The customer is a toy firm that supplies a large retail chain. The chain renews the contract every year and counts returns in it. They want a palm-sized folding toy quadcopter with a camera, sold in pairs, so that two children can fight with infrared light. Volume is 200,000 craft a year.

What it must do:
- Hover by itself at a set height for 6 minutes on one 3.7 V lithium cell, and recharge in 45 minutes from a USB Micro-B lead.
- Weigh 27 g ready to fly, with full thrust of at least 1.4 times its real weight. Below that their testers call it sluggish.
- Fit within 105 x 105 x 35 mm open, propellers turning. Folded, it goes into their carry case, whose pocket is 70 x 100 x 35 mm.
- Send a live forward picture to a phone over Wi-Fi.
- Obey their 2.4 GHz controller at 30 m.
- Fire forward and take hits with their existing code: 940 nm light on a 38 kHz carrier.

How it will be treated:
- It is used indoors, crashed daily, and dropped 1 m onto hard floors. Nothing may come loose.
- It is folded and opened by hand several times a day. It must stay open in flight and on landing, and stay folded in the case. A child opening it will push on past the open position with about 9 N on each side.
- The motors must stop when a propeller is blocked or the radio link is lost.

Production and service:
- Their final line has no soldering. Sub-assemblies arrive tested and are joined there with simple tools.
- The battery must sit behind screws, as toy rules ask, and their service desk wants to change it without taking the camera apart.

## Design

**Which way it folds**

The pocket is 70 mm wide and the open craft may be 105, so something has to swing. Four arms on upright pivots would fit, but they need four pins, four detents and four places where motor leads cross a joint. I choose two booms instead, one on each side, each carrying a front and a rear motor and hinged lengthwise under a shoulder of the body. That halves all of it.

A boom can fold up or down. Folding up fails on landing: the feet push the booms upward, and half the craft's weight, 0.15 N, on an arm of 9.7 mm gives 1.5 N mm per g. A detent that a child can work, about 16 N mm, would give way at roughly 11 g. Folding down, landing and thrust both press the boom on its open stop. A sideways landing or a fall on the back works against the detent.

The hinge lies at x 16.3, z 16.3 and the rotors at x 26, y ±25. Turned down 90 degrees, the boom's underside lies 0.6 mm from the body's side, and the left and right feet face each other sole to sole, 0.4 mm apart, in front of the nose and behind the tail. Pressed rubber of this size can come out 0.15 mm tall. If the soles met, two such feet would hold the booms almost 1 degree off their folded stops; the gap takes their 0.3 mm.

**Six minutes from a 6 g cell**

At 31 g each rotor carries 0.076 N. Through a 40 mm disc that takes 0.38 W of ideal power, 1.5 W for four. Small blades and brushed motors waste most of what they draw, so I plan on 8 W from the cell. A 220 mAh cell holds 0.81 Wh, which is 6.1 minutes. Propellers of 30 mm would make a smaller craft, but ideal power rises as the diameter falls: over 10 W and under 5 minutes. So 40 mm it is, with 10 mm between the front and rear discs.

Each propeller sits straight on the 0.8 mm shaft of a 6 x 15 mm coreless motor. I estimate 0.33 mN m in hover and 0.52 at full thrust, against 1.1 stalled. Full thrust is 0.12 N a rotor. The propellers are moulded in polypropylene, which bends in a crash. The bore is 0.7, and blind, so the shaft bottoms and the hub stays off the can.

The motor goes into its pod from below. A lip at the top of the pod and a ledge in the boom's cover trap it, and four crush ribs stop it turning. An open-topped pod would leave a crash to pull the can out against friction alone.

**Keeping a boom where it was put**

A moulded snap bump would hold a position but leave the pin's play, and the gyro would feel the boom rattle. I use a sprung acetal tappet that bears on a corner of the boom's knuckle, 2.2 mm from the pin. The corner passes dead centre at 52 degrees, so the boom is pushed onto the open stop before that angle and onto the folded stop after it. Open, 5.6 N acts 1.73 mm below the pin: 9.7 N mm. Folded, 7.3 N acts 1.35 mm above it: 9.9 N mm. The same force takes up the pin's 0.1 mm of play.

The child's push sizes the hinge. 9 N at 9.7 mm plus the detent makes 97 N mm. The stop under the shoulder begins 1.5 mm from the pin, so at worst it carries 65 N and the pin 56 N. In a 1.4 mm pin that is about 200 MPa of bending, which steel takes and plastic does not. Each 1.05 mm cheek sees 28 N on 1.47 mm², 19 MPa, about half of what ABS stands. The shoulder's tip worries me more: it is only 0.7 to 1.0 mm thick over the stop. The lug fills the gap between the cheeks to 0.1 mm a side, so it should bear close to them, but this needs a test.

**Stacking the body**

From the feet's soles at 0.2 upward: camera tray at 1.0, belly floor at 4.5, cell from 5.55 to 12.35, a 1.5 mm foam pad, the plugs, and the flight board at 15.4. The cell is the heaviest single part and lies low. The board hangs from the upper shell and carries radio, gyro and a barometer, which holds the height. Foam over the barometer keeps the rotors' wash off it. The emitter looks forward through the nose. The receiver stands up from the back, its lens facing forward above the shell, on a ledge that takes a fall on the back. Both radios have quarter-wave wire aerials, 30 mm long.

Each motor's two leads are pressed into slots in the boom cover and cross the hinge in a lane about 1.5 mm wide, walled off from the tappet. They form one free loop there as the boom folds, and end in a plug. The controller reads each motor's current, stops all four if one stays above 1.5 A for 0.1 s, and drops them when the link is lost.

**Making it**

At 200,000 a year the shells, tray, cap, key, booms and covers are injection moulded in ABS, with 1.05 mm as the basic wall and draft on most upright faces. The booms are alike, as are the covers; the right side is the left turned half round. The pod windows open upward, so they need no slides. The upper shell does need them, for the pin seats, the emitter's bore and the tappet guides. Hinge pins are cold headed, tappets moulded, springs coiled, feet pressed in rubber, foams die cut. Motors, cell, camera, video module, plugs and screws are bought.

Each boom is built first: feet and motors into the cover, leads into their slots in plain sight, boom over the cans, two screws. The board is soldered and tested as a unit. On the final line the upper shell lies on its back. Key and board go in, then tappets, booms and pins, then the plugs and the cell. Four screws close the body. The tray's lead is plugged in and two more screws hold the tray. Receiver and propellers come last, from above.

**Where it stands against the brief**

- Open size: met, 92 x 90 x 30.3 mm.
- Folded size: met, 61 x 90 x 28.4 mm, with the blades turned lengthwise.
- 27 g: missed. I expect 31 g. The bought parts without screws are already about 15 g, and the walls make up much of the rest. To reach 27 g that rest, 16 g, would have to lose a quarter, which asks for walls too thin to fill surely, and a smaller cell would cost flight time. So before release the customer must accept 31 g, or lighter mouldings must be shown to fill.
- Thrust of 1.4 times the weight: to be tested. 4 x 0.12 N over 0.304 N gives 1.58, on an estimated thrust. The blades are 0.7 to 0.8 mm thick over their outer half so that they fill, which costs lift.
- 6 minutes: to be tested. 6.1 minutes empties the cell, with no reserve. Unless hover proves to take clearly less than the planned 8 W, the cell must grow.
- 45 minutes' charge: to be tested. 220 mAh at 0.39 A, through a Micro-B socket in the tail, is 34 minutes before the taper.
- Height hold, picture, 30 m of control and hits: to be tested.
- Staying open and folded: met in flight, on a level landing and in the case, with about 10 N mm at both ends, where a boom's own weight asks for less than 1.5. Sideways landings and falls on the back are to be tested.
- 9 N push: to be tested at the shoulder's tip. If it cracks or stays bent, the shoulder must be thicker over the stop.
- Folding several times a day: not shown. The leads' loop and the detent need a cycling test, over a life that the customer has yet to state.
- 1 m drop, and motor stop on a blocked blade or lost link: to be tested.
- No soldering on the final line: met. The receiver takes a drop of glue.
- Cell change: met. Four screws free the lower shell, the rear two reached through the tray, and the camera stays assembled.

One more question is open. The gap between the folded feet costs 0.2 mm of height, and the tray clears the floor by only 0.8 mm, so the craft will drag on carpet. The customer must be asked whether it has to start from there; if so, it needs longer feet, and hinges further apart to make room for them when folded. The model below doesn't have lighter mouldings yet: it still has the walls that give 31 g.

design.py (build123d, millimetres) builds the pieces and their assembly, and ends with product, the parts list, where each made piece names the folder of its shop programs. Its other words: bodies: what moves as one, the first standing still; joins: how the copies of a body hold; joints: a tree, each at 0 in the pose drawn; holds_by: the pair that keeps a setting, or hand, or load; lifted: off the floor for this move; stops: copies that meet at the end of a range; followers: pushed along until they touch; springs: their two ends; cables: drawn only; order: each copy with the way it comes from, and how far; show: about six seconds of the product at work; yearly: how many are made in a year; spec: the ratings, loads, sizes and flows of such a product; drives: what moves each axis; balances: it walks, flies, swims or balances; tolerances: datums, sizes and fits that matter, by piece. Part 1 of 2:

FILE: design.py
"""Folding infrared battle quadcopter with camera. The nose points to -y, the left boom lies at +x."""
import math
from bisect import bisect
from functools import cache
from itertools import accumulate

from build123d import *


# ---- Axes
ROTOR_X, ROTOR_Y = 26, 25
HINGE_X, HINGE_Z = 16.3, 16.3
FOLD = 90  # degrees, downward
BLADE_HEADING = 41  # degrees from x
WALL, DRAFT = 1.05, 1  # ABS mouldings: the thinnest wall that fills
SLIP, RUN = 0.1, 0.2  # play of a fixed part on its diameter, and of a moving one on each side

# ---- Tapping screws 1.4 x 5, 1.4 x 4 through the board, and their bosses
SCREW_D, SCREW_L, BOARD_SCREW_L, SCREW_HEAD_D, SCREW_HEAD_H = 1.4, 5, 4, 2.7, 1.15
PILOT_D, PILOT_DEPTH, BOARD_PILOT_DEPTH, CLEAR_D = 1.1, 4.6, 3.8, 1.6
BOSS_D, WELL_D, SEAT, SPIGOT = 3.0, 3.0, 1.0, 0.4
TOWER_D = WELL_D + 2 * WALL
PEG_D, PEG_L = 1.1, 1.3
SHELL_SCREWS = [(s * 8.3, y) for y in (-15.9, 17.2) for s in (1, -1)]
TRAY_SCREWS = [(2.4, -14.4), (0, 17.2)]  # both clear of the cell's bay
BOARD_SCREWS = [(5.8, -11.6), (-5.8, 11.6)]
BOOM_SCREWS = [(0.35, 14), (0.35, -14)]  # outboard of the leads

# ---- Upper shell
SEAM_Z, BAND_Z, BELLY_Z, TRAY_Z = 12.3, 9.1, 4.5, 1.0
HALF_W, NOSE_Y, TAIL_Y, END_SAG, CORNER_R = 11.1, -20.9, 21.6, 1.6, 1.5
# z, half width, nose, tail
HULL = [(SEAM_Z, HALF_W, NOSE_Y, TAIL_Y), (15.3, 11.0, -20.3, 21.5), (18.2, 10.85, -19.2, 21.35), (21.2, 10.6, -17.6, 21.1)]
# z, half width at the nose, amidships and at the tail, nose, tail
BEVEL = [(16.8, 11.5, 12.9, 12.2, -20.4, 23.4), (21.2, 8.6, 10.0, 9.3, -16.4, 19.4)]
BEVEL_R = (1, 2.4)  # its corners at the nose and at the tail
DECK_Z, DECK_SLOPE, DECK_WALL = 20.1, 1.2, 1.3  # the ribbed panels: height amidships, degrees, thickness
GROOVE_W, GROOVE_DEPTH, GROOVE_START = 0.5, 0.25, 8.5
GROOVES = [(6.7, -16.3), (7.7, -16.1), (8.7, -15.8), (4.7, 19.1), (6.0, 18.8), (7.3, 18.4), (8.6, 17.7)]  # x, outer end
# The back, which spreads into the shoulders: height along the middle (y, z) and fall to the side (x, fall)
BACK_LINE = [(-18.5, 19.9), (-14, 21.8), (-9, 22.65), (-2, 23.2), (6, 23.3), (13, 22.75), (17, 21.95), (21, 20.6)]
BACK_FALL = [(2.5, 0.15), (5, 0.65), (8, 1.5), (11, 2.3), (15, 3.3), (20, 4.5)]
WING_X, WING_Y = 19.1, 4.0
WING_FRONT = [(4.4, -17.6), (10.2, -8.0), (11.2, -6.1), (12.6, -5.6), (WING_X, -WING_Y)]  # the third point rounds the root
WING_REAR = [(WING_X, WING_Y), (13.0, 5.0), (11.3, 5.3), (10.2, 7.4), (2.9, 20.2)]
VAULT = [(3.4, -16.6), (9.2, -7.0), (9.2, 6.8), (2.1, 19.0)]  # the room under the back
WING_ROOT, OPEN_STOP_X, OPEN_STOP_Z = (11.2, 19.5), 17.8, 18.2  # underside of the shoulder
# The spine: y, z, lean of the section in degrees, half width, flare of its flanks
SPINE = [(-21.3, 6, 90, 4.6, 0.3), (-21.1, SEAM_Z, 90, 4.6, 0.3), (-20.9, 15.5, 84, 4.6, 0.4), (-20.1, 18.4, 65, 4.6, 0.6), (-18.0, 20.7, 35, 4.55, 1.0),
         (-14.2, 22.1, 14, 4.45, 1.6), (-9, 23.0, 5, 4.3, 2.0), (-2, 23.55, 0, 4.0, 2.2), (6, 23.65, 0, 3.6, 2.2),
         (13, 23.1, 0, 3.1, 2.0), (17, 22.3, 0, 2.7, 1.6), (20.4, 21.1, 8, 2.3, 1.0)]
SPINE_DEPTH, SPINE_CROWN, SPINE_NOSE_CROWN = 2.2, 0.15, 0.33
TROUGH = [(-8, 23.25, 3.1), (-3, 23.25, 3.0), (4, 23.35, 2.7), (11.5, 22.95, 2.2)]  # y, floor, half width
SCOOP_Y, SCOOP_Z, SCOOP_SLOPE, SCOOP_W, SCOOP_L = -9.4, 22.35, 8, 6.6, 9
SCOOP_SLOTS, SCOOP_PITCH, SCOOP_SLOT_L = 4, 1.1, 2.6
KEY_TIP_Y, KEY_END_Y, KEY_W, KEY_TOP = -1.4, 2.7, 3.2, 23.6
# The key stands on the switch with its flange clear of the shell, so that no tolerance holds the switch down
KEY_Y, KEY_STEM_D, KEY_FLANGE, KEY_SEAT_Z, KEY_FLOAT, KEY_TRAVEL = -0.2, 1.5, 0.7, 21.7, 0.4, 0.15
EMITTER_Z, EMITTER_Y, EMITTER_D, EMITTER_L, EMITTER_BORE = 19.4, -19.5, 3.0, 5.2, 3.1
EMITTER_MOUTH_Y, EMITTER_CRADLE_Y, EMITTER_PINS_Y = -16.3, -14.8, -10.6
RECEIVER_Y, RECEIVER_Z, RECEIVER_SIZE, RECEIVER_LENS_D, RECEIVER_LENS_Z = 12.6, 22.4, (5.0, 2.0, 7.0), 3.6, 3.9
RECEIVER_BULGE = 1.1
COLLAR_Z, COLLAR_WALL = 23.7, 0.65
LEDGE_T, LEDGE_SLOT = 1.2, (4.9, 1.0)  # the receiver stands on a ledge, which takes a fall on the back
LEAD, LED_PITCH, RECEIVER_PITCH = 0.45, 2.54, 2.0
TAIL_WINDOW_Z = 17.5

# ---- Hinge
CHEEK_IN, CHEEK_OUT, CHEEK_X, CHEEK_Z, CHEEK_R = 2.75, 3.8, 19.0, 11.4, 2.6
LUG_HALF, LUG_BOTTOM, LUG_TOP, LUG_SHOULDER = 2.65, 12.4, 19.5, 19.0
STEP_X = HINGE_X + HINGE_Z - CHEEK_Z  # folded, the step lies on the cheeks' lower edges
LUG_MOUTH_X = WING_X + RUN  # where the lug steps up behind the shoulder, and its cover ends
KNUCKLE_R, NECK_ROOT = 1.8, 1.5  # the neck is solid, and runs so far into the saddle
PIN_D, PIN_L, PIN_HEAD_D, PIN_HEAD_H, PIN_POINT = 1.4, 7.6, 1.8, 0.4, 0.2
PIN_KNURL_D, PIN_SEAT_D, PIN_SEAT_BAND, PIN_BORE_D = 1.52, 1.44, (-0.03, 0.035), 1.5

# ---- Detent, at the left hinge; the right one is turned half round. A sprung tappet bears on a corner of the knuckle, which passes its dead centre
# as the boom folds. It presses the boom on either stop with 10 N mm, takes up the pin's play, and gives way at about 16 N mm with friction
CAM_ARM, CAM_R, CAM_ANGLE = 2.2, 0.65, 52  # the corner: from the pin to its centre, its radius, degrees before the dead centre when open
SPRING_WIRE, SPRING_D, SPRING_COILS, SPRING_FREE, SPRING_FITTED = 0.35, 1.9, 9.5, 6.9, 5.6  # 4.3 N/mm: 5.6 N open, 9.3 N at the dead centre, 7.3 N folded
TAPPET_W, TAPPET_H, TAPPET_CROWN, TAPPET_WEB, TAPPET_PLAY, TAPPET_TRAVEL = 2.65, 4.55, 0.95, 0.8, 0.15, 1.05
TAPPET_X = HINGE_X - CAM_ARM * math.cos(math.radians(CAM_ANGLE)) - CAM_R  # its face
SPRING_SEAT_X = TAPPET_X - TAPPET_CROWN - SPRING_FITTED
GUIDE_X, GUIDE_W, GUIDE_H, GUIDE_LIP_X = (9.3, 12.15), TAPPET_W + RUN, TAPPET_H + TAPPET_PLAY, 13.3
GUIDE_Y, GUIDE_Z = GUIDE_W / 2 - CHEEK_IN + 0.05, OPEN_STOP_Z - GUIDE_H / 2
SPRING_Y, SPRING_SEAT_Z = GUIDE_Y + TAPPET_W / 2 - TAPPET_WEB - SPRING_D / 2, GUIDE_Z - 1.5  # the spring lies against the tappet's web; the lower edge of its seat
# Beside the guide, behind a wall, the motor leads have a lane of their own, in which they rise as one free loop when the boom folds
LANE_Y, LANE_TOP, HOUSING_TOP = GUIDE_Y + GUIDE_W / 2 + WALL, 18.6, 22.7
LANE_LEAN = (HOUSING_TOP - SEAM_Z) * math.tan(math.radians(0.6))  # the draft of its sides

# ---- Boom, about its rotor line
BOOM_SEAM, BOOM_TIP_SEAM, BOOM_BOTTOM, BOOM_TIP, BOOM_WIDEST = 15.2, 14.3, 11.7, 31.2, 14.8
BEAM_Y, TIP_CREASE = (0, 10, 17, 22, 25, 28), 0.4  # the flanks meet at each tip in a blunt edge
# z, half widths at BEAM_Y, half length
BEAM = [(BOOM_BOTTOM, (2.2, 2.45, 3.1, 4.1, 4.35, 3.5), 30.65), (13.2, (2.85, 3.1, 3.7, 4.55, 4.75, 3.9), 31.05), (BOOM_WIDEST, (3.1, 3.3, 3.9, 4.7, 4.9, 4.05), BOOM_TIP),
        (17.2, (2.75, 2.9, 3.5, 4.35, 4.6, 3.75), 31.05), (19.0, (2.0, 2.1, 2.7, 3.7, 4.05, 3.25), 30.7), (20.6, (0.9, 1.0, 1.6, 2.8, 3.2, 2.4), 30.2)]
BEAM_TOP = [(0, 20.2), (11, 19.6), (20, 18.3), (26, 17.5), (32, 17.0)]  # y, z
POD_TOP, POD_EDGE_R = 25.3, 0.25
# z, radius, reach of the fin towards the boom's middle, radius of its edge
POD = [(16.2, 4.37, 16.0, 0.6), (18.0, 4.33, 15.5, 0.6), (19.5, 4.29, 13.6, 0.6), (21.0, 4.26, 10.0, 0.7), (22.4, 4.22, 7.2, 0.9), (23.8, 4.19, 5.6, 1.2), (POD_TOP, 4.15, 4.8, 1.6)]
FIN_ROOM = [(15.6, 2.3, 13.4, 0.5), (18.2, 2.2, 13.0, 0.5), (20.0, 2.1, 9.4, 0.5), (22.0, 2.0, 5.4, 0.5)]
WINDOW_W, WINDOW_Z, WINDOW_R, WINDOW_ANGLE, LIP_HOLE_D = 3.0, 19.9, 1.1, 60, 4.2
SADDLE_TOP = [(-0.5, 21.1), (1.0, 20.8), (2.2, 19.65), (2.78, 17.9), (2.95, 15.8)]  # x, z
SADDLE_PLAN = [(STEP_X - ROTOR_X, 3.9), (-2.8, 3.9), (-0.2, 6.0), (3.4, 10.8)]  # x, half length
CUP_R, CUP_KNEE_Z, CUP_END_R, CUP_END_Z = 4.3, 8.1, 3.25, 4.8
FLUTE_D, FLUTE_OFFSET = 2.4, 4.9
BOOM_ROOM_END, BOOM_PEG_Y, BOOM_TOWER_Z = 28.4, 29.7, 14.4
CHANNEL_W, CHANNEL_R, CHANNEL_Z = 1.2, 3.7, 8.3  # the leads' way up beside the can
CLIP_W, CLIP_X, CLIP_Z, NECK_CLIP_L = 0.9, -2.0, 13.6, 2.0  # slots that grip two leads side by side
NECK_CLIP_Y = LUG_HALF - WALL - CLIP_W / 2
MARK_D, MARK_H, MARK_Y, MARK_R = 1.0, 0.15, 18.5, 5  # a pip under the anticlockwise propellers and beside their pods

# ---- Motor and foot
MOTOR_D, MOTOR_L, SHAFT_D, SHAFT_OUT, MOTOR_LEDGE = 6, 15, 0.8, 5, 0.6  # 0615 coreless motor
LIP_Z, SEAT_D, SEAT_DRAFT = POD_TOP - WALL, 6.04, 0.6  # the slotted pod only steadies the can
CUP_BORE, CRUSH_D, CRUSH_L, CRUSH = 6.2, 0.7, 2.2, 0.04  # four crush ribs in the cup grip it
MOTOR_TOP = LIP_Z - SLIP
MOTOR_Z = MOTOR_TOP - MOTOR_L
FOOT_R, FOOT_CENTRE_Z, FOOT_SOLE_Z = 3.1, 2.9, 0.2  # folded, the soles lie twice the last height apart
FOOT_HOLE_D, FOOT_BARB_D, FOOT_BARB_H, FOOT_CORE_D, FOOT_CORE_Z = 3.05, 3.7, 1.0, 1.6, 3.6  # the hole would take a 3 mm lamp instead

# ---- Propeller, from the underside of its hub
HUB_Z, HUB_D, HUB_STEM_D, HUB_H, HUB_BORE = 24.7, 3.7, 3.4, 5.8, 0.7
HUB_WAIST, HUB_DIMPLE_D, HUB_DIMPLE_DEPTH = 1.7, 0.8, 0.1
HUB_BORE_DEPTH = MOTOR_TOP + SHAFT_OUT - HUB_Z  # the shaft bottoms, which keeps the hub off the can
# radius, leading edge, trailing edge, their heights, thickness; the root swells into the hub
BLADE = [(0.9, 1.3, -1.3, 4.2, 2.0, 1.9), (3.5, 2.5, -2.3, 4.25, 1.7, 1.0), (7, 3.5, -2.9, 4.05, 1.5, 0.85), (11, 4.2, -3.0, 3.75, 1.4, 0.8),
         (14.5, 4.25, -2.5, 3.45, 1.6, 0.8), (17.3, 3.7, -1.7, 3.15, 1.85, 0.8), (19, 2.9, -0.9, 2.9, 2.1, 0.8), (19.9, 1.6, 0.2, 2.65, 2.35, 0.7)]
BLADE_CAMBER = 0.05  # of the chord
# Share of the chord and of the thickness, from the trailing edge. The blade is the thinnest that fills, and keeps its thickness close to the edges
AEROFOIL = [(0, 0), (0.01, 0.5), (0.06, 0.82), (0.17, 0.97), (0.4, 1), (0.65, 1), (0.85, 0.96), (0.95, 0.78), (0.99, 0.45), (1, 0)]

# ---- Belly and camera
BELLY_HALF, BELLY_FRONT, BELLY_REAR, BELLY_R = 10.8, -13.8, 19.6, 1.2
SCREW_COLLAR_Z = 8.4
LENS_Z, LENS_D, BEZEL_D, BEZEL_Y = 5.6, 4.4, 6.8, -21.3
CAMERA_W, CAMERA_Y, CAMERA_Z = 10.3, -19.5, 2.1
SENSOR_SIZE, CAP_PEGS, CAP_BOSS_D = (5.8, 1.3, 4.8), [(-3.4, -15.6)], 3.0
TRAY_PEGS, RIB_Y, RIB_H = [(8.9, 11), (-8.9, -11)], (-6.5, 7.5), 4.8
VENT_X, VENT_Y, VENT_L, VENT_W, VENT_BAR, END_VENT_L = 7.6, 0.6, 4.8, 2, 1.2, 10
FLOOR_WINDOW, FLOOR_WINDOW_PITCH, END_VENT_PITCH = (13, 6.2), 7.9, 15.2
LEAD_SLOT, LEAD_SLOT_AT = (2.2, 5.0), (-4.1, 15.8)  # passes the video module's plug

# ---- Electrics
BOARD_Z, BOARD_T, BOARD_HALF, BOARD_R = 15.4, 0.8, 9.5, 0.5
BOARD_TOP = BOARD_Z + BOARD_T
BOARD_NOTCH = (SPRING_SEAT_X - WALL - 0.3, CHEEK_OUT + 0.3)  # round the detents and lanes
BOARD_OUTLINE = [(5.6, -18.2), (5.6, -14.1), (BOARD_HALF, -14.1), (BOARD_HALF, -BOARD_NOTCH[1]), (BOARD_NOTCH[0], -BOARD_NOTCH[1]), BOARD_NOTCH, (BOARD_HALF, BOARD_NOTCH[1]),
                 (BOARD_HALF, 15.4), (5.8, 15.4), (5.8, 19.5), (4.6, 19.5), (4.6, 20.7)]
BOARD_PEG, BOARD_REST, BOARD_POST_D = (-5.8, -11.6), (7.4, 9.2), 2.2
CELL_SIZE, CELL_Y, CELL_PLAY = (18, 26, 6.8), 1.0, 0.3  # a pouch of 24, and its protection board; the bay is 27.2 long
CELL_BOARD_SIZE = (16, 2, 4.2)
TAPE_SIZE, TAPE_R, FOAM_R, CELL_PAD_SIZE = (12, 8, 0.5), 1, 0.5, (14, 24, 1.5)
VIDEO_SIZE, VIDEO_SHIELD, VIDEO_Y, SHIELD_Y = (15, 21, 0.6), (11, 12, 1.0), 2.0, 3
SWITCH_SIZE, PLUNGER_D, PLUNGER_H = (3.0, 2.5, 1.2), 1.5, 0.4  # B3U-1000P
BAROMETER_AT, BAROMETER_SIZE, FOAM_SIZE = (0, 16.6), (2.5, 2.0, 0.95), (4, 3.5, 2)  # BMP280
EMITTER_FOAM_Y = -16.3  # a second such pad holds the emitter up in its cradle, and shuts the slot under it
PLUG_PITCH, SOCKET_L, SOCKET_H, SLIM_SOCKET_H, SOCKET_END, SOCKET_WALL = 1.2, 4.5, 1.55, 1.1, 1.5, 0.45  # Pico-EZmate
POD_SOCKET, CELL_SOCKET, VIDEO_SOCKET, MODULE_SOCKET = (4.5, 7.2), (0, -15.0), (0, -0.3), (1, -5)
AERIAL_PAD = (-4.2, -13.3)
STRIP_SIZE = (6.4, 2.4, 4.3)  # socket strip, 2 mm pitch
CHARGE_SIZE, CHARGE_Y, CHARGE_MOUTH, CHARGE_OPENING = (7.5, 5.0, 2.45), 18.0, 3.4, (6.9, 1.85)  # USB Micro-B, Molex 105017
CHARGE_LEGS = [(2.5, -1.46, 0.85, 0.85), (3.5, 1.24, 0.6, 1.3)]  # x, y, sizes of the hole
LAMP_SIZE, LAMP_Y = (1.6, 0.6, 0.6), 19.75  # side-view 0603
MOTOR_WIRE, CELL_WIRE, SIGNAL_WIRE = 0.45, 0.6, 0.4

UP = (Align.CENTER, Align.CENTER, Align.MIN)
DOWN = (Align.CENTER, Align.CENTER, Align.MAX)


# ---------------------------------------------------------------- planes and outlines
def level(z):
    return Plane.XY.offset(z)


def across(y):
    """The plane across the craft at y: x to the right, z up, its normal to the nose."""
    return Plane.XZ.offset(-y)


def deck(drop=0.0):
    return Plane(origin=(0, 0, DECK_Z - drop), x_dir=(1, 0, 0)).rotated((DECK_SLOPE, 0, 0))


def scoop_floor():
    return Plane(origin=(0, SCOOP_Y, SCOOP_Z), x_dir=(1, 0, 0)).rotated((SCOOP_SLOPE, 0, 0))


def outline(points):
    """A face through the points, whichever way round they run."""
    turn = sum(a[0] * b[1] - a[1] * b[0] for a, b in zip(points, [*points[1:], points[0]]))
    return Face(Wire.make_polygon(points if turn > 0 else points[::-1]))


def both_sides(half):
    """A face from its half at +x."""
    return outline([*half, *[(-x, y) for x, y in reversed(half) if x]])


def both_ends(half):
    """A face from its half at +y."""
    return outline([*[(x, -y) for x, y in half], *reversed(half)])


def polar(centre, r, angle):
    return centre[0] + r * math.cos(math.radians(angle)), centre[1] + r * math.sin(math.radians(angle))


def posts(places, d, start, end, draft=DRAFT):
    """Upright bosses or core pins, d across at the height start and narrowing with draft to the height end."""
    length = abs(end - start)
    way = (0, 0, math.copysign(1, end - start))
    tip = d / 2 - length * math.tan(math.radians(draft))
    return [Solid.make_cone(d / 2, tip, length, Plane((x, y, start), z_dir=way)) if draft else Solid.make_cylinder(d / 2, length, Plane((x, y, start), z_dir=way)) for x, y in places]


def block(x0, x1, y0, y1, start, end, draft=DRAFT):
    """An upright block that narrows with draft from the height start to the height end."""
    with BuildPart() as p:
        with BuildSketch(level(start)):
            add(outline([(x0, y0), (x1, y0), (x1, y1), (x0, y1)]))
        extrude(amount=end - start, taper=draft)
    return p.part


def both_hinges(shape):
    return [shape, shape.rotate(Axis.Z, 180)]


def pilots(places, z, depth=PILOT_DEPTH):
    """Pilot holes, with a lead-in, for screws that come from below."""
    return posts(places, PILOT_D, z, z + depth, 0) + posts(places, PILOT_D + 0.4, z, z + 0.3, 38)


def wells(places, bottom, seat):
    """Wells for screw heads, and the clearance holes above them."""
    return posts(places, WELL_D + 0.1, bottom, seat, 0.6) + posts(places, CLEAR_D, seat, seat + SEAT, 0)


def evened(rows, count):
    """Rows at even steps along the line through their first two numbers, on curves that never overshoot them."""
    steps = [math.dist(a[:2], b[:2]) for a, b in zip(rows, rows[1:])]
    run = [0, *accumulate(steps)]
    rates = [[(v - u) / h for u, v in zip(a, b)] for a, b, h in zip(rows, rows[1:], steps)]
    slopes = [rates[0], *([2 * p * q / (p + q) if p * q > 0 else 0 for p, q in zip(a, b)] for a, b in zip(rates, rates[1:])), rates[-1]]
    out = []
    for i in range(count):
        s = run[-1] * i / (count - 1)
        k = min(bisect(run, s), len(steps)) - 1
        t, h = (s - run[k]) / steps[k], steps[k]
        out.append([(1 + 2 * t) * (1 - t) ** 2 * a + t * (1 - t) ** 2 * h * p + t * t * (3 - 2 * t) * b + t * t * (t - 1) * h * q
                    for a, b, p, q in zip(rows[k], rows[k + 1], slopes[k], slopes[k + 1])])
    return out


def hull_plan(z, front, middle, rear, nose, tail, corner, tail_corner=None):
    """The body's plan at z: bowed nose and tail, straight or bowed sides, round corners."""
    with BuildSketch(level(z)) as plan:
        with BuildLine():
            a, b = nose + END_SAG, tail - END_SAG
            ThreePointArc((-front, a), (0, nose), (front, a))
            ThreePointArc((-rear, b), (0, tail), (rear, b))
            for s in (1, -1):
                if middle == front:
                    Line((s * front, a), (s * rear, b))
                else:
                    ThreePointArc((s * front, a), (s * middle, 0), (s * rear, b))
        make_face()
        fillet(plan.vertices().group_by(Axis.Y)[0], corner)
        fillet(plan.vertices().group_by(Axis.Y)[-1], tail_corner or corner)
    return plan.sketch


def key_plan(z, grow):
    w = KEY_W / 2 + grow
    return level(z) * both_sides([(0, KEY_TIP_Y - 1.4 * grow), (w, KEY_TIP_Y + KEY_W / 2 - 0.4 * grow), (w, KEY_END_Y + grow)])


def receiver_plan(z, grow, y=RECEIVER_Y):
    w, t, _ = RECEIVER_SIZE
    with BuildSketch(level(z)) as plan:
        with Locations((0, y)):
            Rectangle(w + 2 * grow, t + 2 * grow)
        with Locations((0, y - t / 2)):
            Ellipse(RECEIVER_LENS_D / 2 + grow, RECEIVER_BULGE + grow)
    return plan.sketch


# ---------------------------------------------------------------- the body's skins and rooms
@cache
def hull(inset=0.0):
    """The upper shell's box with its bevel and deck; with an inset, the room in it."""
    with BuildPart() as p:
        loft([hull_plan(z - inset / 10, *[w - inset] * 3, nose + inset, tail - inset, CORNER_R - inset) for z, w, nose, tail in HULL])
        slant = 1.25 * inset
        with BuildPart(mode=Mode.SUBTRACT):
            with Locations((0, 0, BEVEL[0][0])):
                Box(40, 60, 8, align=UP)
            loft([hull_plan(z, a - slant, b - slant, c - slant, nose + slant, tail - slant, *BEVEL_R) for z, a, b, c, nose, tail in BEVEL], mode=Mode.SUBTRACT)
        split(bisect_by=deck(inset * DECK_WALL / WALL), keep=Keep.BOTTOM)
    return p.part


@cache
def back(drop=0.0):
    """All that lies under the surface of the back and shoulders."""
    with BuildPart() as p:
        for y, top in BACK_LINE:
            with BuildSketch(across(y)):
                with BuildLine():
                    crest = [(x, top - drop - fall) for x, fall in (*[(-x, fall) for x, fall in reversed(BACK_FALL)], (0, 0), *BACK_FALL)]
                    Spline(crest)
                    Polyline(crest[-1], (crest[-1][0], BAND_Z), (crest[0][0], BAND_Z), crest[0])
                make_face()
        loft()
    return p.part


@cache
def wings():
    """The raised back with both shoulders, and the pads on the side walls under them."""
    with BuildPart() as p:
        with BuildSketch(level(SEAM_Z)):
            with BuildLine():
                for s in (1, -1):
                    f, r = ([(s * x, y) for x, y in edge] for edge in (WING_FRONT, WING_REAR))
                    Line(f[:2])
                    Bezier(f[1:4])
                    Polyline(*f[3:], *r[:2])
                    Bezier(r[1:4])
                    Line(r[3:])
                for x, y in (WING_FRONT[0], WING_REAR[-1]):
                    Line((-x, y), (x, y))
            make_face()
        extrude(amount=12, dir=(0, 0, 1))
        add(back(), mode=Mode.INTERSECT)
        with BuildSketch(Plane.XZ):
            add(outline([(WING_ROOT[0] - 0.08, SEAM_Z - 1), (ROTOR_X, SEAM_Z - 1), (ROTOR_X, OPEN_STOP_Z), (OPEN_STOP_X, OPEN_STOP_Z), WING_ROOT]))
            mirror(about=Plane.YZ)
        extrude(amount=10, both=True, mode=Mode.SUBTRACT)
    return p.part


@cache
def vault(inset=WALL):
    """The room under the raised back."""
    with BuildPart() as p:
        with BuildSketch(level(BOARD_TOP)):
            add(both_sides(VAULT))
            if inset < WALL:
                offset(amount=WALL - inset, kind=Kind.INTERSECTION)
        extrude(amount=8, taper=DRAFT)
        add(back(1.05 * inset), mode=Mode.INTERSECT)
    return p.part


@cache
def spine():
    """The raised band from nose to tail."""
    with BuildPart() as p:
        for y, z, lean, half, flare in evened(SPINE, 30):
            up = Vector(0, -math.sin(math.radians(lean)), math.cos(math.radians(lean)))
            crown = SPINE_CROWN + (SPINE_NOSE_CROWN - SPINE_CROWN) * lean / 90
            with BuildSketch(Plane(origin=(0, y, z), x_dir=(1, 0, 0), z_dir=Vector(1, 0, 0).cross(up))):
                with BuildLine():
                    ThreePointArc((-half, -crown), (0, 0), (half, -crown))
                    Polyline((half, -crown), (half + flare, -SPINE_DEPTH), (-half - flare, -SPINE_DEPTH), (-half, -crown))
                make_face()
        loft()
        split(bisect_by=level(SEAM_Z))
    return p.part


@cache
def upper_skin():
    """The upper shell from outside, as one solid."""
    with BuildPart() as p:
        add(hull())
        # Ribbed panels at the four corners
        with BuildSketch(deck(GROOVE_DEPTH)):
            for x, end in GROOVES:
                start = math.copysign(GROOVE_START, end)
                with Locations((x, (start + end) / 2), (-x, (start + end) / 2)):
                    Rectangle(GROOVE_W, abs(end - start))
        extrude(amount=1, mode=Mode.SUBTRACT)
        add(wings())
        add(spine())
        # Trough between the spine's rims
        for y, floor, half in TROUGH:
            with BuildSketch(across(y)):
                add(both_sides([(half, floor), (half + 1.2, floor + 0.8)]))
        loft(mode=Mode.SUBTRACT)
        # Air scoop with its slots
        floor = scoop_floor()
        for rise in (0, 1):
            with BuildSketch(floor.offset(rise)):
                with BuildLine():
                    w, bow = SCOOP_W / 2 + 0.6 * rise, SCOOP_W / 2
                    Bezier((w, -bow), (w, bow / 3 + 1.5 * rise), (-w, bow / 3 + 1.5 * rise), (-w, -bow))
                    Polyline((-w, -bow), (-w, -SCOOP_L), (w, -SCOOP_L), (w, -bow))
                make_face()
        loft(mode=Mode.SUBTRACT)
        with BuildSketch(floor.offset(-GROOVE_DEPTH)):
            with Locations((0, -SCOOP_SLOT_L / 3)), GridLocations(SCOOP_PITCH, 0, SCOOP_SLOTS, 1):
                SlotOverall(SCOOP_SLOT_L, GROOVE_W, rotation=90)
        extrude(amount=2, mode=Mode.SUBTRACT)
        # Collar of the receiver
        extrude(receiver_plan(RECEIVER_Z - 0.3, COLLAR_WALL), amount=COLLAR_Z - RECEIVER_Z + 0.3)
    return p.part


@cache
def cheeks():
    """The four cheeks of the hinges, which reach down beside the lower shell."""
    with BuildPart() as p:
        with BuildSketch(Plane.XZ) as side:
            add(outline([(HALF_W - 0.2, SEAM_Z), (HALF_W + SLIP, SEAM_Z), (HALF_W + 2 * SLIP, CHEEK_Z), (CHEEK_X - 0.1, CHEEK_Z), (CHEEK_X, OPEN_STOP_Z + 0.1),
                         (OPEN_STOP_X, OPEN_STOP_Z + 0.1), (HALF_W - 0.2, WING_ROOT[1] + 0.3)]))
            fillet(side.vertices().group_by(Axis.Y)[0].sort_by(Axis.X)[-1], CHEEK_R)
            mirror(about=Plane.YZ)
        extrude(amount=CHEEK_OUT + 1, both=True)
        with BuildSketch(Plane.YZ):
            lean = 0.06
            add(outline([(CHEEK_IN + lean, CHEEK_Z - 1), (CHEEK_OUT - lean, CHEEK_Z - 1), (CHEEK_OUT + lean, DECK_Z + 1), (CHEEK_IN - lean, DECK_Z + 1)]))
            mirror(about=Plane.YZ)
        extrude(amount=ROTOR_X, both=True, mode=Mode.INTERSECT)
    return p.part


@cache
def upper_notches():
    """Openings that rise from the upper shell's rim: the lane of each hinge, and the tail's window for charging socket and lamp"""
    with BuildPart() as p:
        add(both_hinges(block(BOARD_HALF - 1, HALF_W + 1.5, LANE_Y + 0.05 - LANE_LEAN, CHEEK_IN, SEAM_Z, LANE_TOP, 0.6)))
        half = BOARD_OUTLINE[-1][0] + 1.5 * RUN
        add(block(-half, half, TAIL_Y - 2.5, TAIL_Y + 1, SEAM_Z - 1, TAIL_WINDOW_Z))
    return p.part


def tappet_way(end):
    """The left tappet's way through its guide, out to x = end"""
    return block(GUIDE_X[0] - RUN, end, GUIDE_Y - GUIDE_W / 2, GUIDE_Y + GUIDE_W / 2, OPEN_STOP_Z - GUIDE_H, OPEN_STOP_Z, 0)


@cache
def detent_housing():
    """Hangs under the left shoulder: the tappet's guide with a rib before it, and the spring's seat on two side walls"""
    top, foot, near, far = HOUSING_TOP, SPRING_SEAT_Z, GUIDE_Y - GUIDE_W / 2, GUIDE_Y + GUIDE_W / 2
    with BuildPart() as p:
        add(block(SPRING_SEAT_X - WALL - 0.08, HALF_W - RUN, near - WALL - 0.12, LANE_Y + 0.05, top, foot, 0.6))
        add(block(GUIDE_X[0] - 0.1, GUIDE_X[1] + 0.1, near - WALL / 2, LANE_Y + 0.05, top, SEAM_Z, 0.6))
        add(block(GUIDE_X[1] - RUN, GUIDE_LIP_X, GUIDE_Y - WALL / 2, GUIDE_Y + WALL / 2, top, OPEN_STOP_Z, 0.6))
        # Beyond the lane a rib carries the cheek on into the back
        add(block(SPRING_SEAT_X - WALL, HALF_W - RUN, CHEEK_IN - LANE_LEAN, CHEEK_OUT, top, HINGE_Z, 0.6))
        add(back(WALL / 2), mode=Mode.INTERSECT)
        add(block(SPRING_SEAT_X - 0.04, GUIDE_X[0], near - 0.12, far + 0.12, SEAM_Z - 1, top + 1, 0.6), mode=Mode.SUBTRACT)
    return p.part


def emitter_bore(d=EMITTER_BORE, start=NOSE_Y - 1, end=EMITTER_Y + EMITTER_L + 0.8):
    return Solid.make_cylinder(d / 2, end - start, Plane((0, start, EMITTER_Z), z_dir=(0, 1, 0)))


def emitter_mouth():
    """The teardrop that opens the emitter's bore upward."""
    with BuildPart() as p:
        with BuildSketch(level(EMITTER_Z + 0.3)):
            with Locations((0, EMITTER_Y)):
                Ellipse(EMITTER_BORE / 2 + 0.1, EMITTER_MOUTH_Y - EMITTER_Y)
        extrude(amount=4)
    return p.part


def emitter_slot():
    """The emitter comes up with the board, through this slot under its bore"""
    with BuildPart() as p:
        with BuildSketch(level(EMITTER_Z + 0.2)):
            with Locations((0, EMITTER_Y + EMITTER_L / 2 + 1)):
                SlotOverall(EMITTER_L + 2 + SLIP, EMITTER_BORE + 0.04, rotation=90)
        extrude(amount=SEAM_Z - EMITTER_Z - 0.2, taper=-0.6)
    return p.part


@cache
def make_upper_shell():
    with BuildPart() as room:
        add([hull(WALL), vault()])
        # The wall follows the scoop down
        with BuildSketch(scoop_floor().offset(-GROOVE_DEPTH - WALL)):
            with Locations((0, 1.5 - SCOOP_L / 2)):
                Rectangle(SCOOP_W + WALL, SCOOP_L + WALL)
        extrude(amount=3, taper=-30, mode=Mode.SUBTRACT)
        add(emitter_bore(start=EMITTER_CRADLE_Y + 0.1, end=SCOOP_Y + 0.5))  # clears the emitter's leads
        # Seat and guide of the power key
        extrude(key_plan(KEY_SEAT_Z, RUN + WALL), amount=1.5, taper=-DRAFT, mode=Mode.SUBTRACT)
        # Screw bosses, tied to the side walls
        add(posts(SHELL_SCREWS, BOSS_D + 0.2, POD_TOP - 1, SEAM_Z - 1, 0.5), mode=Mode.SUBTRACT)
        with BuildSketch(level(DECK_Z)):
            with Locations([(x + math.copysign(2, x), y) for x, y in SHELL_SCREWS]):
                Rectangle(3, 1.9)
        extrude(amount=SEAM_Z - 1 - DECK_Z, taper=0.6, mode=Mode.SUBTRACT)
        # Bosses and rests of the flight board, cradle of the emitter, ledge of the receiver
        add(posts(BOARD_SCREWS, BOSS_D + 0.2, COLLAR_Z, BOARD_TOP, 0.7) + posts([BOARD_PEG, BOARD_REST], BOARD_POST_D, COLLAR_Z, BOARD_TOP, 0.7), mode=Mode.SUBTRACT)
        half = EMITTER_BORE / 2 + WALL + 0.15
        add(block(-half, half, NOSE_Y, EMITTER_CRADLE_Y, COLLAR_Z, EMITTER_Z - EMITTER_BORE / 2), mode=Mode.SUBTRACT)
        half = RECEIVER_SIZE[0] / 2 + WALL
        add(block(-half, half, RECEIVER_Y - half + RUN, RECEIVER_Y + RECEIVER_SIZE[1] / 2 + WALL, COLLAR_Z, RECEIVER_Z - LEDGE_T), mode=Mode.SUBTRACT)
    with BuildPart() as p:
        add(upper_skin())
        add(room.part, mode=Mode.SUBTRACT)
        add(cheeks())
        add(both_hinges(detent_housing()))
        add([upper_notches(), *both_hinges(tappet_way(GUIDE_X[1] + 0.5))], mode=Mode.SUBTRACT)
        # Spigots that locate the lower shell, the board's peg, pilot holes
        add(posts(SHELL_SCREWS, BOSS_D - 0.1, SEAM_Z, SEAM_Z - SPIGOT, 5) + posts([BOARD_PEG], PEG_D, BOARD_TOP, BOARD_TOP - PEG_L, 3))
        add(pilots(SHELL_SCREWS, SEAM_Z - SPIGOT) + pilots(BOARD_SCREWS, BOARD_TOP, BOARD_PILOT_DEPTH), mode=Mode.SUBTRACT)
        # Opening for the power key, which comes from below; pocket for the receiver, which comes from above, and the slot for its leads
        extrude(key_plan(DECK_Z, RUN), amount=5, mode=Mode.SUBTRACT)
        extrude(receiver_plan(RECEIVER_Z, SLIP), amount=3, mode=Mode.SUBTRACT)
        with BuildSketch(level(RECEIVER_Z)):
            with Locations((0, RECEIVER_Y)):
                Rectangle(*LEDGE_SLOT)
        extrude(amount=-LEDGE_T, mode=Mode.SUBTRACT)
        # Bore of the emitter
        add([emitter_bore(), emitter_mouth()], mode=Mode.SUBTRACT)
        add(emitter_slot(), mode=Mode.SUBTRACT)
        # Seats of the hinge pins
        with BuildSketch(across(0)):
            with Locations((HINGE_X, HINGE_Z), (-HINGE_X, HINGE_Z)):
                Circle(PIN_SEAT_D / 2)
        extrude(amount=CHEEK_OUT + 1, both=True, mode=Mode.SUBTRACT)
    return p.part


def make_power_key():
    """A loose chevron button."""
    shoulder = KEY_SEAT_Z - KEY_FLOAT
    with BuildPart() as p:
        extrude(key_plan(shoulder, 0), amount=KEY_TOP - shoulder)
        chamfer(p.edges().group_by(Axis.Z)[-1], 0.15)
        # Flange and stem
        extrude(key_plan(shoulder, KEY_FLANGE), amount=-WALL, taper=DRAFT)
        add(posts([(0, KEY_Y)], KEY_STEM_D + 0.1, shoulder - WALL, BOARD_TOP + SWITCH_SIZE[2] + PLUNGER_H))
    return p.part


def make_tappet():
    """Its face lies at x = 0. The spring lies in a groove between two arms, and a web ties them, so that the corner's off-centre push can't cock it"""
    end, high = SPRING_SEAT_X + TAPPET_TRAVEL - TAPPET_X, TAPPET_H / 2
    with BuildPart() as p:
        with BuildSketch(Plane.XZ) as side:
            add(both_ends([(end, high), (0, high)]))
            chamfer(side.vertices().group_by(Axis.X)[-1], 0.15)
            chamfer(side.vertices().group_by(Axis.X)[0], 0.25)
        extrude(amount=TAPPET_W / 2, both=True)
        with BuildSketch(Plane.YZ.offset(-TAPPET_CROWN)):
            with Locations((-TAPPET_W / 2, 0)):
                RectangleRounded(2 * (TAPPET_W - TAPPET_WEB), SPRING_D + SLIP, TAPPET_WEB / 2)
        extrude(amount=end + TAPPET_CROWN, mode=Mode.SUBTRACT)
    return p.part


def make_detent_spring():
    with BuildPart() as p:
        Cylinder(SPRING_D / 2, SPRING_FITTED, align=UP)
        Cylinder(SPRING_D / 2 - SPRING_WIRE, SPRING_FITTED, align=UP, mode=Mode.SUBTRACT)
    return p.part


def belly_box(bottom, top, inset=0.0):
    """A length of the drafted box that belly and tray share."""
    with BuildPart() as p:
        inset += (BAND_Z - top) * math.tan(math.radians(DRAFT))
        with BuildSketch(level(top)):
            with Locations((0, (BELLY_FRONT + BELLY_REAR) / 2)):
                RectangleRounded(2 * (BELLY_HALF - inset), BELLY_REAR - BELLY_FRONT - 2 * inset, max(BELLY_R - inset, 0.4))
        extrude(amount=bottom - top, taper=DRAFT)
    return p.part


def band(inset=0.0):
    """The lower shell's rim, which continues the hull; with an inset, the room in it."""
    with BuildPart() as p:
        loft([hull_plan(z, *[HALF_W - inset - lean] * 3, NOSE_Y + inset + 2 * lean, TAIL_Y - inset - 2 * lean, CORNER_R - inset) for z, lean in ((BAND_Z + inset, 0.1), (SEAM_Z, 0))], ruled=True)
    return p.part


@cache
def make_lower_shell():
    floor = BELLY_Z + WALL
    with BuildPart() as room:
        add([band(WALL), belly_box(floor, BAND_Z + WALL + 0.1, WALL)])
        # Screw towers, the tray's rear boss, ribs that hold the cell
        add(posts(SHELL_SCREWS, TOWER_D + 0.15, BELLY_Z, SEAM_Z + 1, 0.6), mode=Mode.SUBTRACT)
        with BuildSketch(level(BELLY_Z)):
            with Locations([(x + math.copysign(2, x), y + 2) for x, y in SHELL_SCREWS[2:]]):
                Rectangle(5.5, 5.5)
        extrude(amount=SEAM_Z + 1 - BELLY_Z, taper=0.6, mode=Mode.SUBTRACT)
        add(posts(TRAY_SCREWS[1:], BOSS_D + 0.1, BELLY_Z, BELLY_Z + PILOT_DEPTH + WALL + 0.2, 0.7), mode=Mode.SUBTRACT)
        with BuildSketch(level(BELLY_Z)):
            with Locations([(s * (CELL_SIZE[0] / 2 + CELL_PLAY + 1), y) for s in (1, -1) for y in RIB_Y]):
                Rectangle(2, 1.1)
            with Locations((0, TRAY_SCREWS[1][1] + 1.5)):
                Rectangle(2.6, 2.6)
        extrude(amount=RIB_H, taper=0.7, mode=Mode.SUBTRACT)
    with BuildPart() as p:
        add([band(), belly_box(BELLY_Z, BAND_Z)])
        add(posts(SHELL_SCREWS[:2], TOWER_D - 0.4, BAND_Z, SCREW_COLLAR_Z))
        add(posts(TRAY_SCREWS[:1], BOSS_D + 0.1, BAND_Z, BELLY_Z, 0.7))  # the tray's front boss stands inside the camera's box
        add(room.part, mode=Mode.SUBTRACT)
        # Screw wells, recesses for the spigots, pilot and peg holes, slot for the video lead
        seat = SEAM_Z - SPIGOT - SEAT
        add(wells(SHELL_SCREWS[:2], SCREW_COLLAR_Z, seat) + wells(SHELL_SCREWS[2:], BELLY_Z, seat), mode=Mode.SUBTRACT)
        add(posts(SHELL_SCREWS, BOSS_D + SLIP, SEAM_Z, SEAM_Z - SPIGOT, 5), mode=Mode.SUBTRACT)
        add(pilots(TRAY_SCREWS, BELLY_Z) + posts(TRAY_PEGS, PEG_D + 2 * SLIP, BELLY_Z, floor, 0), mode=Mode.SUBTRACT)
        with BuildSketch(level(BELLY_Z)):
            with Locations(LEAD_SLOT_AT):
                RectangleRounded(*LEAD_SLOT, 0.5)
            # Windows that lighten the floor and air the cell; the video module screens them
            with Locations((0, CELL_Y)), GridLocations(0, FLOOR_WINDOW_PITCH, 1, 3):
                RectangleRounded(*FLOOR_WINDOW, 1)
        extrude(amount=WALL, mode=Mode.SUBTRACT)
    return p.part


def camera_box(end, inset=0.0, rear=BELLY_FRONT):
    """Half of the camera's box, from the lens's height to the height end; with an inset, the room in it."""
    with BuildPart() as p:
        with BuildSketch(level(LENS_Z)):
            with Locations((0, (CAMERA_Y + inset + rear + 1) / 2)):
                RectangleRounded(CAMERA_W - 2 * inset, rear + 1 - CAMERA_Y - inset, 0.4)
        extrude(amount=end - LENS_Z, taper=DRAFT)
        split(bisect_by=across(rear))
    return p.part


def barrel(d, front, rear):
    return Solid.make_cylinder(d / 2, rear - front, Plane((0, front, LENS_Z), z_dir=(0, 1, 0)))


def bezel(keep):
    with BuildPart() as p:
        add(barrel(BEZEL_D, BEZEL_Y, CAMERA_Y + 0.3))
        fillet(p.edges().filter_by(GeomType.CIRCLE).sort_by(Axis.Y)[0], 0.2)
        split(bisect_by=level(LENS_Z), keep=keep)
    return p.part


@cache
def make_camera_tray():
    floor = TRAY_Z + WALL
    with BuildPart() as room:
        add([belly_box(floor, BELLY_Z, WALL), camera_box(CAMERA_Z + WALL, WALL, BELLY_FRONT + 1.5)])
        # Screw towers and posts of the pegs; the front tower and the cap's boss back the camera
        add(posts(TRAY_SCREWS, TOWER_D + 0.1, TRAY_Z, BELLY_Z) + posts(TRAY_PEGS, BOARD_POST_D, TRAY_Z, LENS_Z), mode=Mode.SUBTRACT)
        add(posts(CAP_PEGS, CAP_BOSS_D + 0.15, CAMERA_Z, LENS_Z + 1, 0.6), mode=Mode.SUBTRACT)
        with BuildSketch(level(TRAY_Z)):
            with Locations([(x + math.copysign(1.5, x), y + 1.5) for x, y in SHELL_SCREWS[2:]]):
                Rectangle(3.6, 3.6)
        extrude(amount=LENS_Z - TRAY_Z, taper=DRAFT, mode=Mode.SUBTRACT)
    with BuildPart() as p:
        add([belly_box(TRAY_Z, BELLY_Z), camera_box(CAMERA_Z), bezel(Keep.BOTTOM)])
        add(camera_box(CAMERA_Z, rear=BELLY_FRONT + 0.5).split(level(BELLY_Z), keep=Keep.BOTTOM))
        add([room.part, barrel(LENS_D + SLIP, BEZEL_Y, CAMERA_Y + WALL + 0.1)], mode=Mode.SUBTRACT)
        add(posts(TRAY_PEGS, PEG_D, BELLY_Z, BELLY_Z + WALL - 0.1, 5))
        add(wells(TRAY_SCREWS, TRAY_Z, BELLY_Z - SEAT) + posts(CAP_PEGS, PEG_D + SLIP / 2, LENS_Z, LENS_Z - PEG_L - 0.4, 0), mode=Mode.SUBTRACT)
        # Ways to the body's rear screws, so that the cell is changed with the tray on
        add(posts(SHELL_SCREWS[2:], WELL_D + 0.1, TRAY_Z, BELLY_Z, 0.6), mode=Mode.SUBTRACT)
        # Vents of the video module
        with BuildSketch(level(TRAY_Z)):
            with Locations((0, VENT_Y)), GridLocations(2 * VENT_X, VENT_L + VENT_BAR, 2, 3):
                SlotOverall(VENT_L, VENT_W, rotation=90)
            with Locations((0, VIDEO_Y)), GridLocations(0, END_VENT_PITCH, 1, 2), GridLocations(0, VENT_W + VENT_BAR, 1, 2):
                SlotOverall(END_VENT_L, VENT_W)
        extrude(amount=WALL, mode=Mode.SUBTRACT)
    return p.part

@cache
def make_camera_cap():
    with BuildPart() as p:
        add([camera_box(BAND_Z), bezel(Keep.TOP)])
        add([camera_box(BAND_Z - WALL, WALL), barrel(LENS_D + SLIP, BEZEL_Y, CAMERA_Y + WALL + 0.1)], mode=Mode.SUBTRACT)
        # A notch round the lower shell's boss, and a boss behind the camera with the peg that locates the cap on the tray; the lower shell holds it down
        with BuildSketch(level(BAND_Z - WALL)):
            with Locations((TRAY_SCREWS[0][0], TRAY_SCREWS[0][1] + 1)):
                SlotCenterToCenter(2, BOSS_D + 0.1 + 1.5 * SLIP, rotation=90)
        extrude(amount=WALL, mode=Mode.SUBTRACT)
        add(posts(CAP_PEGS, CAP_BOSS_D, BAND_Z - WALL / 2, LENS_Z))
        add(posts(CAP_PEGS, PEG_D, LENS_Z, LENS_Z - PEG_L + 0.3, 0) + posts(CAP_PEGS, PEG_D, LENS_Z - PEG_L + 0.3, LENS_Z - PEG_L, 30))
    return p.part


# ---------------------------------------------------------------- the boom
@cache
def beam(inset=0.0):
    """The boom's beam, upper and lower half in one; with an inset, the room in it."""
    quarters = []
    for z, halves, tip in BEAM:
        side = [(max(w - inset * (1 + max(z - BOOM_WIDEST, 0) / 20), 0.25), y - inset * max(y - ROTOR_Y, 0) / 6) for w, y in zip(halves, BEAM_Y)]
        z += inset * max(BOOM_WIDEST - z, 0) / (BOOM_WIDEST - BOOM_BOTTOM)
        quarters.append([(x, y, z) for x, y in (*side, (0.45 * side[-1][0], tip - inset - 0.85), (0, tip - inset))])
    widest = quarters[2]
    run = [0, *accumulate(math.dist(a, b) for a, b in zip(widest, widest[1:]))]
    with BuildPart() as p:
        loft([Face(Wire([Edge.make_spline([(sx * x, sy * y, z) for x, y, z in quarter], [(0, sy, 0), (-0.85 * sx, TIP_CREASE * sy, 0)], parameters=run, scale=False)
                         for sx, sy in ((1, 1), (-1, 1), (-1, -1), (1, -1))])) for quarter in quarters])
        with BuildSketch(Plane.YZ):
            with BuildLine():
                top = [(s * y, z - inset) for s, rows in ((-1, BEAM_TOP[:0:-1]), (1, BEAM_TOP)) for y, z in rows]
                Spline(top)
                Polyline(top[-1], (top[-1][0], 0), (top[0][0], 0), top[0])
            make_face()
        extrude(amount=6, both=True, mode=Mode.INTERSECT)
    return p.part


def fore_and_aft(shape):
    return [shape, shape.mirror(Plane.XZ)]


def teardrops(rows, edge_r=0.0):
    """A loft round the rear motor's axis that runs out in a fin towards the boom's middle."""
    with BuildPart() as p:
        for z, r, reach, edge in rows:
            turn = math.asin((r - edge) / (reach - edge))
            c, s, fin = math.cos(turn), math.sin(turn), ROTOR_Y - reach + edge
            with BuildSketch(level(z)):
                with BuildLine():
                    ThreePointArc((r * c, ROTOR_Y - r * s), (0, ROTOR_Y + r), (-r * c, ROTOR_Y - r * s))
                    Line((-r * c, ROTOR_Y - r * s), (-edge * c, fin - edge * s))
                    ThreePointArc((-edge * c, fin - edge * s), (0, fin - edge), (edge * c, fin - edge * s))
                    Line((edge * c, fin - edge * s), (r * c, ROTOR_Y - r * s))
                make_face()
        loft()
        if edge_r:
            fillet(p.faces().sort_by(Axis.Z)[-1].edges(), edge_r)
    return p.part


def seam_height(y):
    return BOOM_SEAM - (BOOM_SEAM - BOOM_TIP_SEAM) * (y / BOOM_TIP) ** 2


@cache
def under_boom_seam():
    """All that lies under the boom's arched seam."""
    with BuildPart() as p:
        with BuildSketch(Plane.YZ):
            with BuildLine():
                end = 2 * BOOM_TIP
                z = seam_height(end)
                ThreePointArc((-end, z), (0, BOOM_SEAM), (end, z))
                Polyline((end, z), (end, -end), (-end, -end), (-end, z))
            make_face()
        extrude(amount=end, both=True)
    return p.part


def lug_block(x0, x1, half, start, end):
    """A drafted block across the boom, from x0 to x1 (measured from the craft's middle) and from one height to another."""
    return block(x0 - ROTOR_X, x1 - ROTOR_X, -half, half, start, end)


PIVOT = (HINGE_X - ROTOR_X, HINGE_Z)
CAM_CENTRE = polar(PIVOT, CAM_ARM, 180 + CAM_ANGLE)
PODS = [(0, ROTOR_Y), (0, -ROTOR_Y)]
BOOM_PEGS = [(0, BOOM_PEG_Y), (0, -BOOM_PEG_Y)]


@cache
def boom_room():
    """The room in the beam, which leaves its tips solid for the pegs"""
    with BuildPart() as p:
        add(beam(WALL))
        with BuildSketch(Plane.YZ):
            add(both_sides([(BOOM_ROOM_END - 0.1, BOOM_BOTTOM - 1), (BOOM_ROOM_END, seam_height(BOOM_ROOM_END)), (BOOM_ROOM_END - 0.2, POD_TOP)]))
        extrude(amount=6, both=True, mode=Mode.INTERSECT)
    return p.part


@cache
def motor_seat(top=LIP_Z):
    """The rear motor's bore: a lead-in, and the drafted seat that steadies the can under the lip"""
    with BuildPart() as p:
        with BuildSketch(Plane.XZ):
            mouth, end = ((SEAT_D / 2 + (LIP_Z - z) * math.tan(math.radians(SEAT_DRAFT)), z) for z in (BOOM_SEAM + 2, top))
            add(outline([(0, BOOM_SEAM), (mouth[0] + 0.35, BOOM_SEAM), (mouth[0] + 0.3, BOOM_SEAM + 1), mouth, end, (0, top)]))
        revolve(axis=Axis.Z)
    return p.part.moved(Pos(0, ROTOR_Y))


@cache
def pod_windows():
    """The four windows that show the cans; the lip bridges them."""
    with BuildPart() as p:
        for turn in (WINDOW_ANGLE, -WINDOW_ANGLE):
            way = (math.sin(math.radians(turn)), math.cos(math.radians(turn)), 0)
            with BuildSketch(Plane((0, ROTOR_Y, 0), x_dir=(-way[1], way[0], 0), z_dir=way).offset(1.9)) as window:
                add(both_sides([(WINDOW_W / 2 - 0.1, WINDOW_Z), (WINDOW_W / 2 + 0.1, POD_TOP + 1)]))
                fillet(window.vertices().group_by(Axis.Y)[0], WINDOW_R)
            extrude(amount=3.5)
        add(motor_seat(POD_TOP + 2), mode=Mode.SUBTRACT)
        mirror(about=Plane.XZ)
    return p.part


@cache
def make_boom():
    with BuildPart() as room:
        add(boom_room())
        add(fore_and_aft(teardrops(FIN_ROOM)))
        add(lug_block(STEP_X + NECK_ROOT, ROTOR_X, SADDLE_PLAN[0][1] - WALL, BOOM_SEAM - 1, LUG_TOP - WALL))
        add(posts(BOOM_SCREWS, BOSS_D + 0.1, POD_TOP - 3, BOOM_BOTTOM, 0.7), mode=Mode.SUBTRACT)
    with BuildPart() as p:
        add(beam())
        add(fore_and_aft(teardrops(POD, POD_EDGE_R)))
        # Saddle over the middle
        with BuildPart():
            with BuildSketch(level(BOOM_SEAM - 0.5)):
                add(both_ends(SADDLE_PLAN))
            extrude(amount=8, taper=DRAFT)
            with BuildSketch(Plane.XZ):
                with BuildLine():
                    Polyline(SADDLE_TOP[-1], (1, BOOM_SEAM - 1), (PIVOT[0], BOOM_SEAM - 1), (PIVOT[0], LUG_TOP), (STEP_X - ROTOR_X, LUG_TOP), SADDLE_TOP[0])
                    Spline(SADDLE_TOP, tangents=[(1, 0), (0.04, -1)])
                make_face()
            extrude(amount=12, both=True, mode=Mode.INTERSECT)
        add(under_boom_seam(), mode=Mode.SUBTRACT)
        # Lug: its flat top is the open stop
        with BuildPart():
            with BuildSketch(Plane.XZ):
                shoulder, root, chin = LUG_MOUTH_X - ROTOR_X, STEP_X + 0.3 - ROTOR_X, HINGE_Z - KNUCKLE_R + 0.05
                add(outline([(PIVOT[0], chin), (shoulder - 0.9, chin), (shoulder - 0.1, BOOM_SEAM), (root, BOOM_SEAM), (root, LUG_TOP - 0.05), (shoulder, LUG_SHOULDER), (shoulder, OPEN_STOP_Z),
                             (PIVOT[0] + 0.6, OPEN_STOP_Z), (PIVOT[0], HINGE_Z + KNUCKLE_R - 0.05)]))
                with Locations(PIVOT):
                    Circle(KNUCKLE_R)
            extrude(amount=CHEEK_IN, both=True)
            # The detent's corner, before the tappet. Both flanks fall back, so that the tappet bears on the corner alone
            with BuildSketch(across(GUIDE_Y + GUIDE_W / 2)):
                with BuildLine():
                    start, end = polar(CAM_CENTRE, CAM_R, 171), polar(CAM_CENTRE, CAM_R, 282)
                    Polyline(end, (PIVOT[0] + KNUCKLE_R, chin + 0.1), polar(PIVOT, KNUCKLE_R - 0.1, 171), start)
                    ThreePointArc(start, polar(CAM_CENTRE, CAM_R, 225), end)
                make_face()
            extrude(amount=GUIDE_W + 0.1)
            with BuildSketch(Plane.YZ):
                add(both_sides([(LUG_HALF - 0.04, LUG_BOTTOM), (LUG_HALF, HINGE_Z), (LUG_HALF - 0.05, LUG_TOP + 0.5)]))
            extrude(amount=ROTOR_X, both=True, mode=Mode.INTERSECT)
        add(room.part, mode=Mode.SUBTRACT)
        # Screw bosses, and pegs at the tips
        add(posts(BOOM_SCREWS, BOSS_D - 0.1, BOOM_SEAM + 0.3, BOOM_TOWER_Z - SPIGOT, 0.7))
        add(posts(BOOM_PEGS, PEG_D, BOOM_SEAM, seam_height(BOOM_PEG_Y) - PEG_L, 2))
        add(pilots(BOOM_SCREWS, BOOM_TOWER_Z - SPIGOT), mode=Mode.SUBTRACT)
        # Motor seats with their lead-in, under the lip
        add(fore_and_aft(motor_seat()) + posts(PODS, LIP_HOLE_D, LIP_Z, POD_TOP, 0), mode=Mode.SUBTRACT)
        add(pod_windows(), mode=Mode.SUBTRACT)
        with BuildSketch(Plane.XZ):
            with Locations(PIVOT):
                Circle(PIN_BORE_D / 2)
        extrude(amount=CHEEK_IN, both=True, mode=Mode.SUBTRACT)
    return p.part


@cache
def cup():
    """The rear pod's lower end, with its flute."""
    with BuildPart() as p:
        top = BOOM_BOTTOM + 1.3
        add(posts(PODS[:1], 2 * CUP_R + 0.1, top, CUP_END_Z, 0.6))
        add(posts([(0, ROTOR_Y + FLUTE_OFFSET)], FLUTE_D + 0.1, CUP_END_Z, top, 0.6), mode=Mode.SUBTRACT)
        with Locations((0, ROTOR_Y, CUP_END_Z)):
            Cone(CUP_END_R, CUP_END_R + (CUP_R - CUP_END_R) * 9 / (CUP_KNEE_Z - CUP_END_Z), 9, align=UP, mode=Mode.INTERSECT)
    return p.part


@cache
def cup_room():
    """The foot's hole, the ledge and crush ribs of the motor's end, and the channel for its leads"""
    with BuildPart() as p:
        with BuildSketch(Plane.XZ):
            bore, ledge, floor, top = CUP_BORE / 2, MOTOR_D / 2 - MOTOR_LEDGE, CUP_END_Z + WALL, BOOM_BOTTOM + WALL
            add(outline([(0, CUP_END_Z), (FOOT_HOLE_D / 2, CUP_END_Z), (FOOT_HOLE_D / 2, floor), (ledge - 0.06, floor), (ledge, MOTOR_Z), (bore, MOTOR_Z), (bore + 0.04, top - 0.4),
                         (bore + 0.3, top + 0.1), (0, top + 0.1)]))
        revolve(axis=Axis.Z)
        ribs = [polar((0, 0), (MOTOR_D + CRUSH_D) / 2 - CRUSH, angle) for angle in (45, 135, 225, 315)]
        add(posts(ribs, CRUSH_D, MOTOR_Z, MOTOR_Z + CRUSH_L, 0) + posts(ribs, CRUSH_D, MOTOR_Z + CRUSH_L, MOTOR_Z + CRUSH_L + 0.8, 17), mode=Mode.SUBTRACT)
        with BuildSketch(Plane.YZ):
            add(outline([(0, CHANNEL_Z - 1.3), (0.2 - ledge, CHANNEL_Z - 1.3), (-ledge - 0.6, CHANNEL_Z - 0.8), (0.05 - CHANNEL_R, CHANNEL_Z), (-CHANNEL_R, BOOM_BOTTOM + 0.3),
                         (-CHANNEL_R - 0.4, top + 0.2), (0, top + 0.2)]))
        extrude(amount=CHANNEL_W / 2, both=True)
    return p.part.moved(Pos(0, ROTOR_Y))


@cache
def make_boom_cover():
    step, floor = SADDLE_PLAN[0][1], LUG_BOTTOM + WALL
    with BuildPart() as room:
        add(boom_room())
        add([lug_block(HINGE_X, STEP_X + WALL - NECK_CLIP_L, LUG_HALF - WALL, BOOM_SEAM + 0.5, floor), lug_block(STEP_X + WALL, ROTOR_X, step - WALL, BOOM_SEAM + 0.5, floor)])
        # Screw towers. The leads are pressed into a slot beside each, and into one in the neck, before the boom is closed
        add(posts(BOOM_SCREWS, TOWER_D + 0.7, BOOM_BOTTOM, BOOM_TOWER_Z), mode=Mode.SUBTRACT)
        y = BOOM_SCREWS[0][1]
        add(fore_and_aft(block(CLIP_X - CLIP_W / 2, CLIP_X + CLIP_W / 2, y - 2.6, y + 2.6, BOOM_TOWER_Z + 0.2, CLIP_Z)))
        add(fore_and_aft(block(CLIP_X, CLIP_X + 1.2, y - 3.2, y - 1.7, BOOM_TOWER_Z + 0.2, CLIP_Z)))  # where they turn out of it
        add(block(HINGE_X - ROTOR_X, STEP_X + 2 * WALL - ROTOR_X, NECK_CLIP_Y - CLIP_W / 2 - 0.03, NECK_CLIP_Y + CLIP_W / 2, BOOM_SEAM + 0.5, floor))
    with BuildPart() as p:
        add(beam())
        add(fore_and_aft(cup()))
        add(lug_block(STEP_X, ROTOR_X, step, BOOM_SEAM + 0.1, LUG_BOTTOM))
        add(under_boom_seam(), mode=Mode.INTERSECT)
        add(lug_block(LUG_MOUTH_X, STEP_X + 0.3, LUG_HALF, BOOM_SEAM, LUG_BOTTOM))
        add(room.part, mode=Mode.SUBTRACT)
        add(fore_and_aft(cup_room()), mode=Mode.SUBTRACT)
        # Screw wells, recesses for the bosses, holes for the pegs, pip beside the anticlockwise pod
        add(wells(BOOM_SCREWS, BOOM_BOTTOM, BOOM_TOWER_Z - SPIGOT - SEAT) + posts(BOOM_SCREWS, BOSS_D, BOOM_TOWER_Z, BOOM_TOWER_Z - SPIGOT, 5), mode=Mode.SUBTRACT)
        add(posts(BOOM_PEGS, PEG_D + SLIP, BOOM_SEAM, seam_height(BOOM_PEG_Y) - PEG_L - 0.3, 1), mode=Mode.SUBTRACT)
        add(posts([(0, MARK_Y)], MARK_D, BOOM_BOTTOM, BOOM_BOTTOM - MARK_H, 20))
    return p.part


def make_hinge_pin():
    """The head bears on z = 0, the shank points down."""
    with BuildPart() as p:
        Cylinder(PIN_HEAD_D / 2, PIN_HEAD_H, align=UP)
        Cylinder(PIN_D / 2, PIN_L, align=DOWN)
        # The knurl, drawn over its crests, bites in the front cheek; the seat is wider than the shank, so the plastic flows into the grooves
        Cylinder(PIN_KNURL_D / 2, CHEEK_OUT - CHEEK_IN, align=DOWN)
        chamfer(p.edges().sort_by(Axis.Z)[0], PIN_POINT)
        fillet(p.edges().sort_by(Axis.Z)[-1], PIN_POINT)
    return p.part
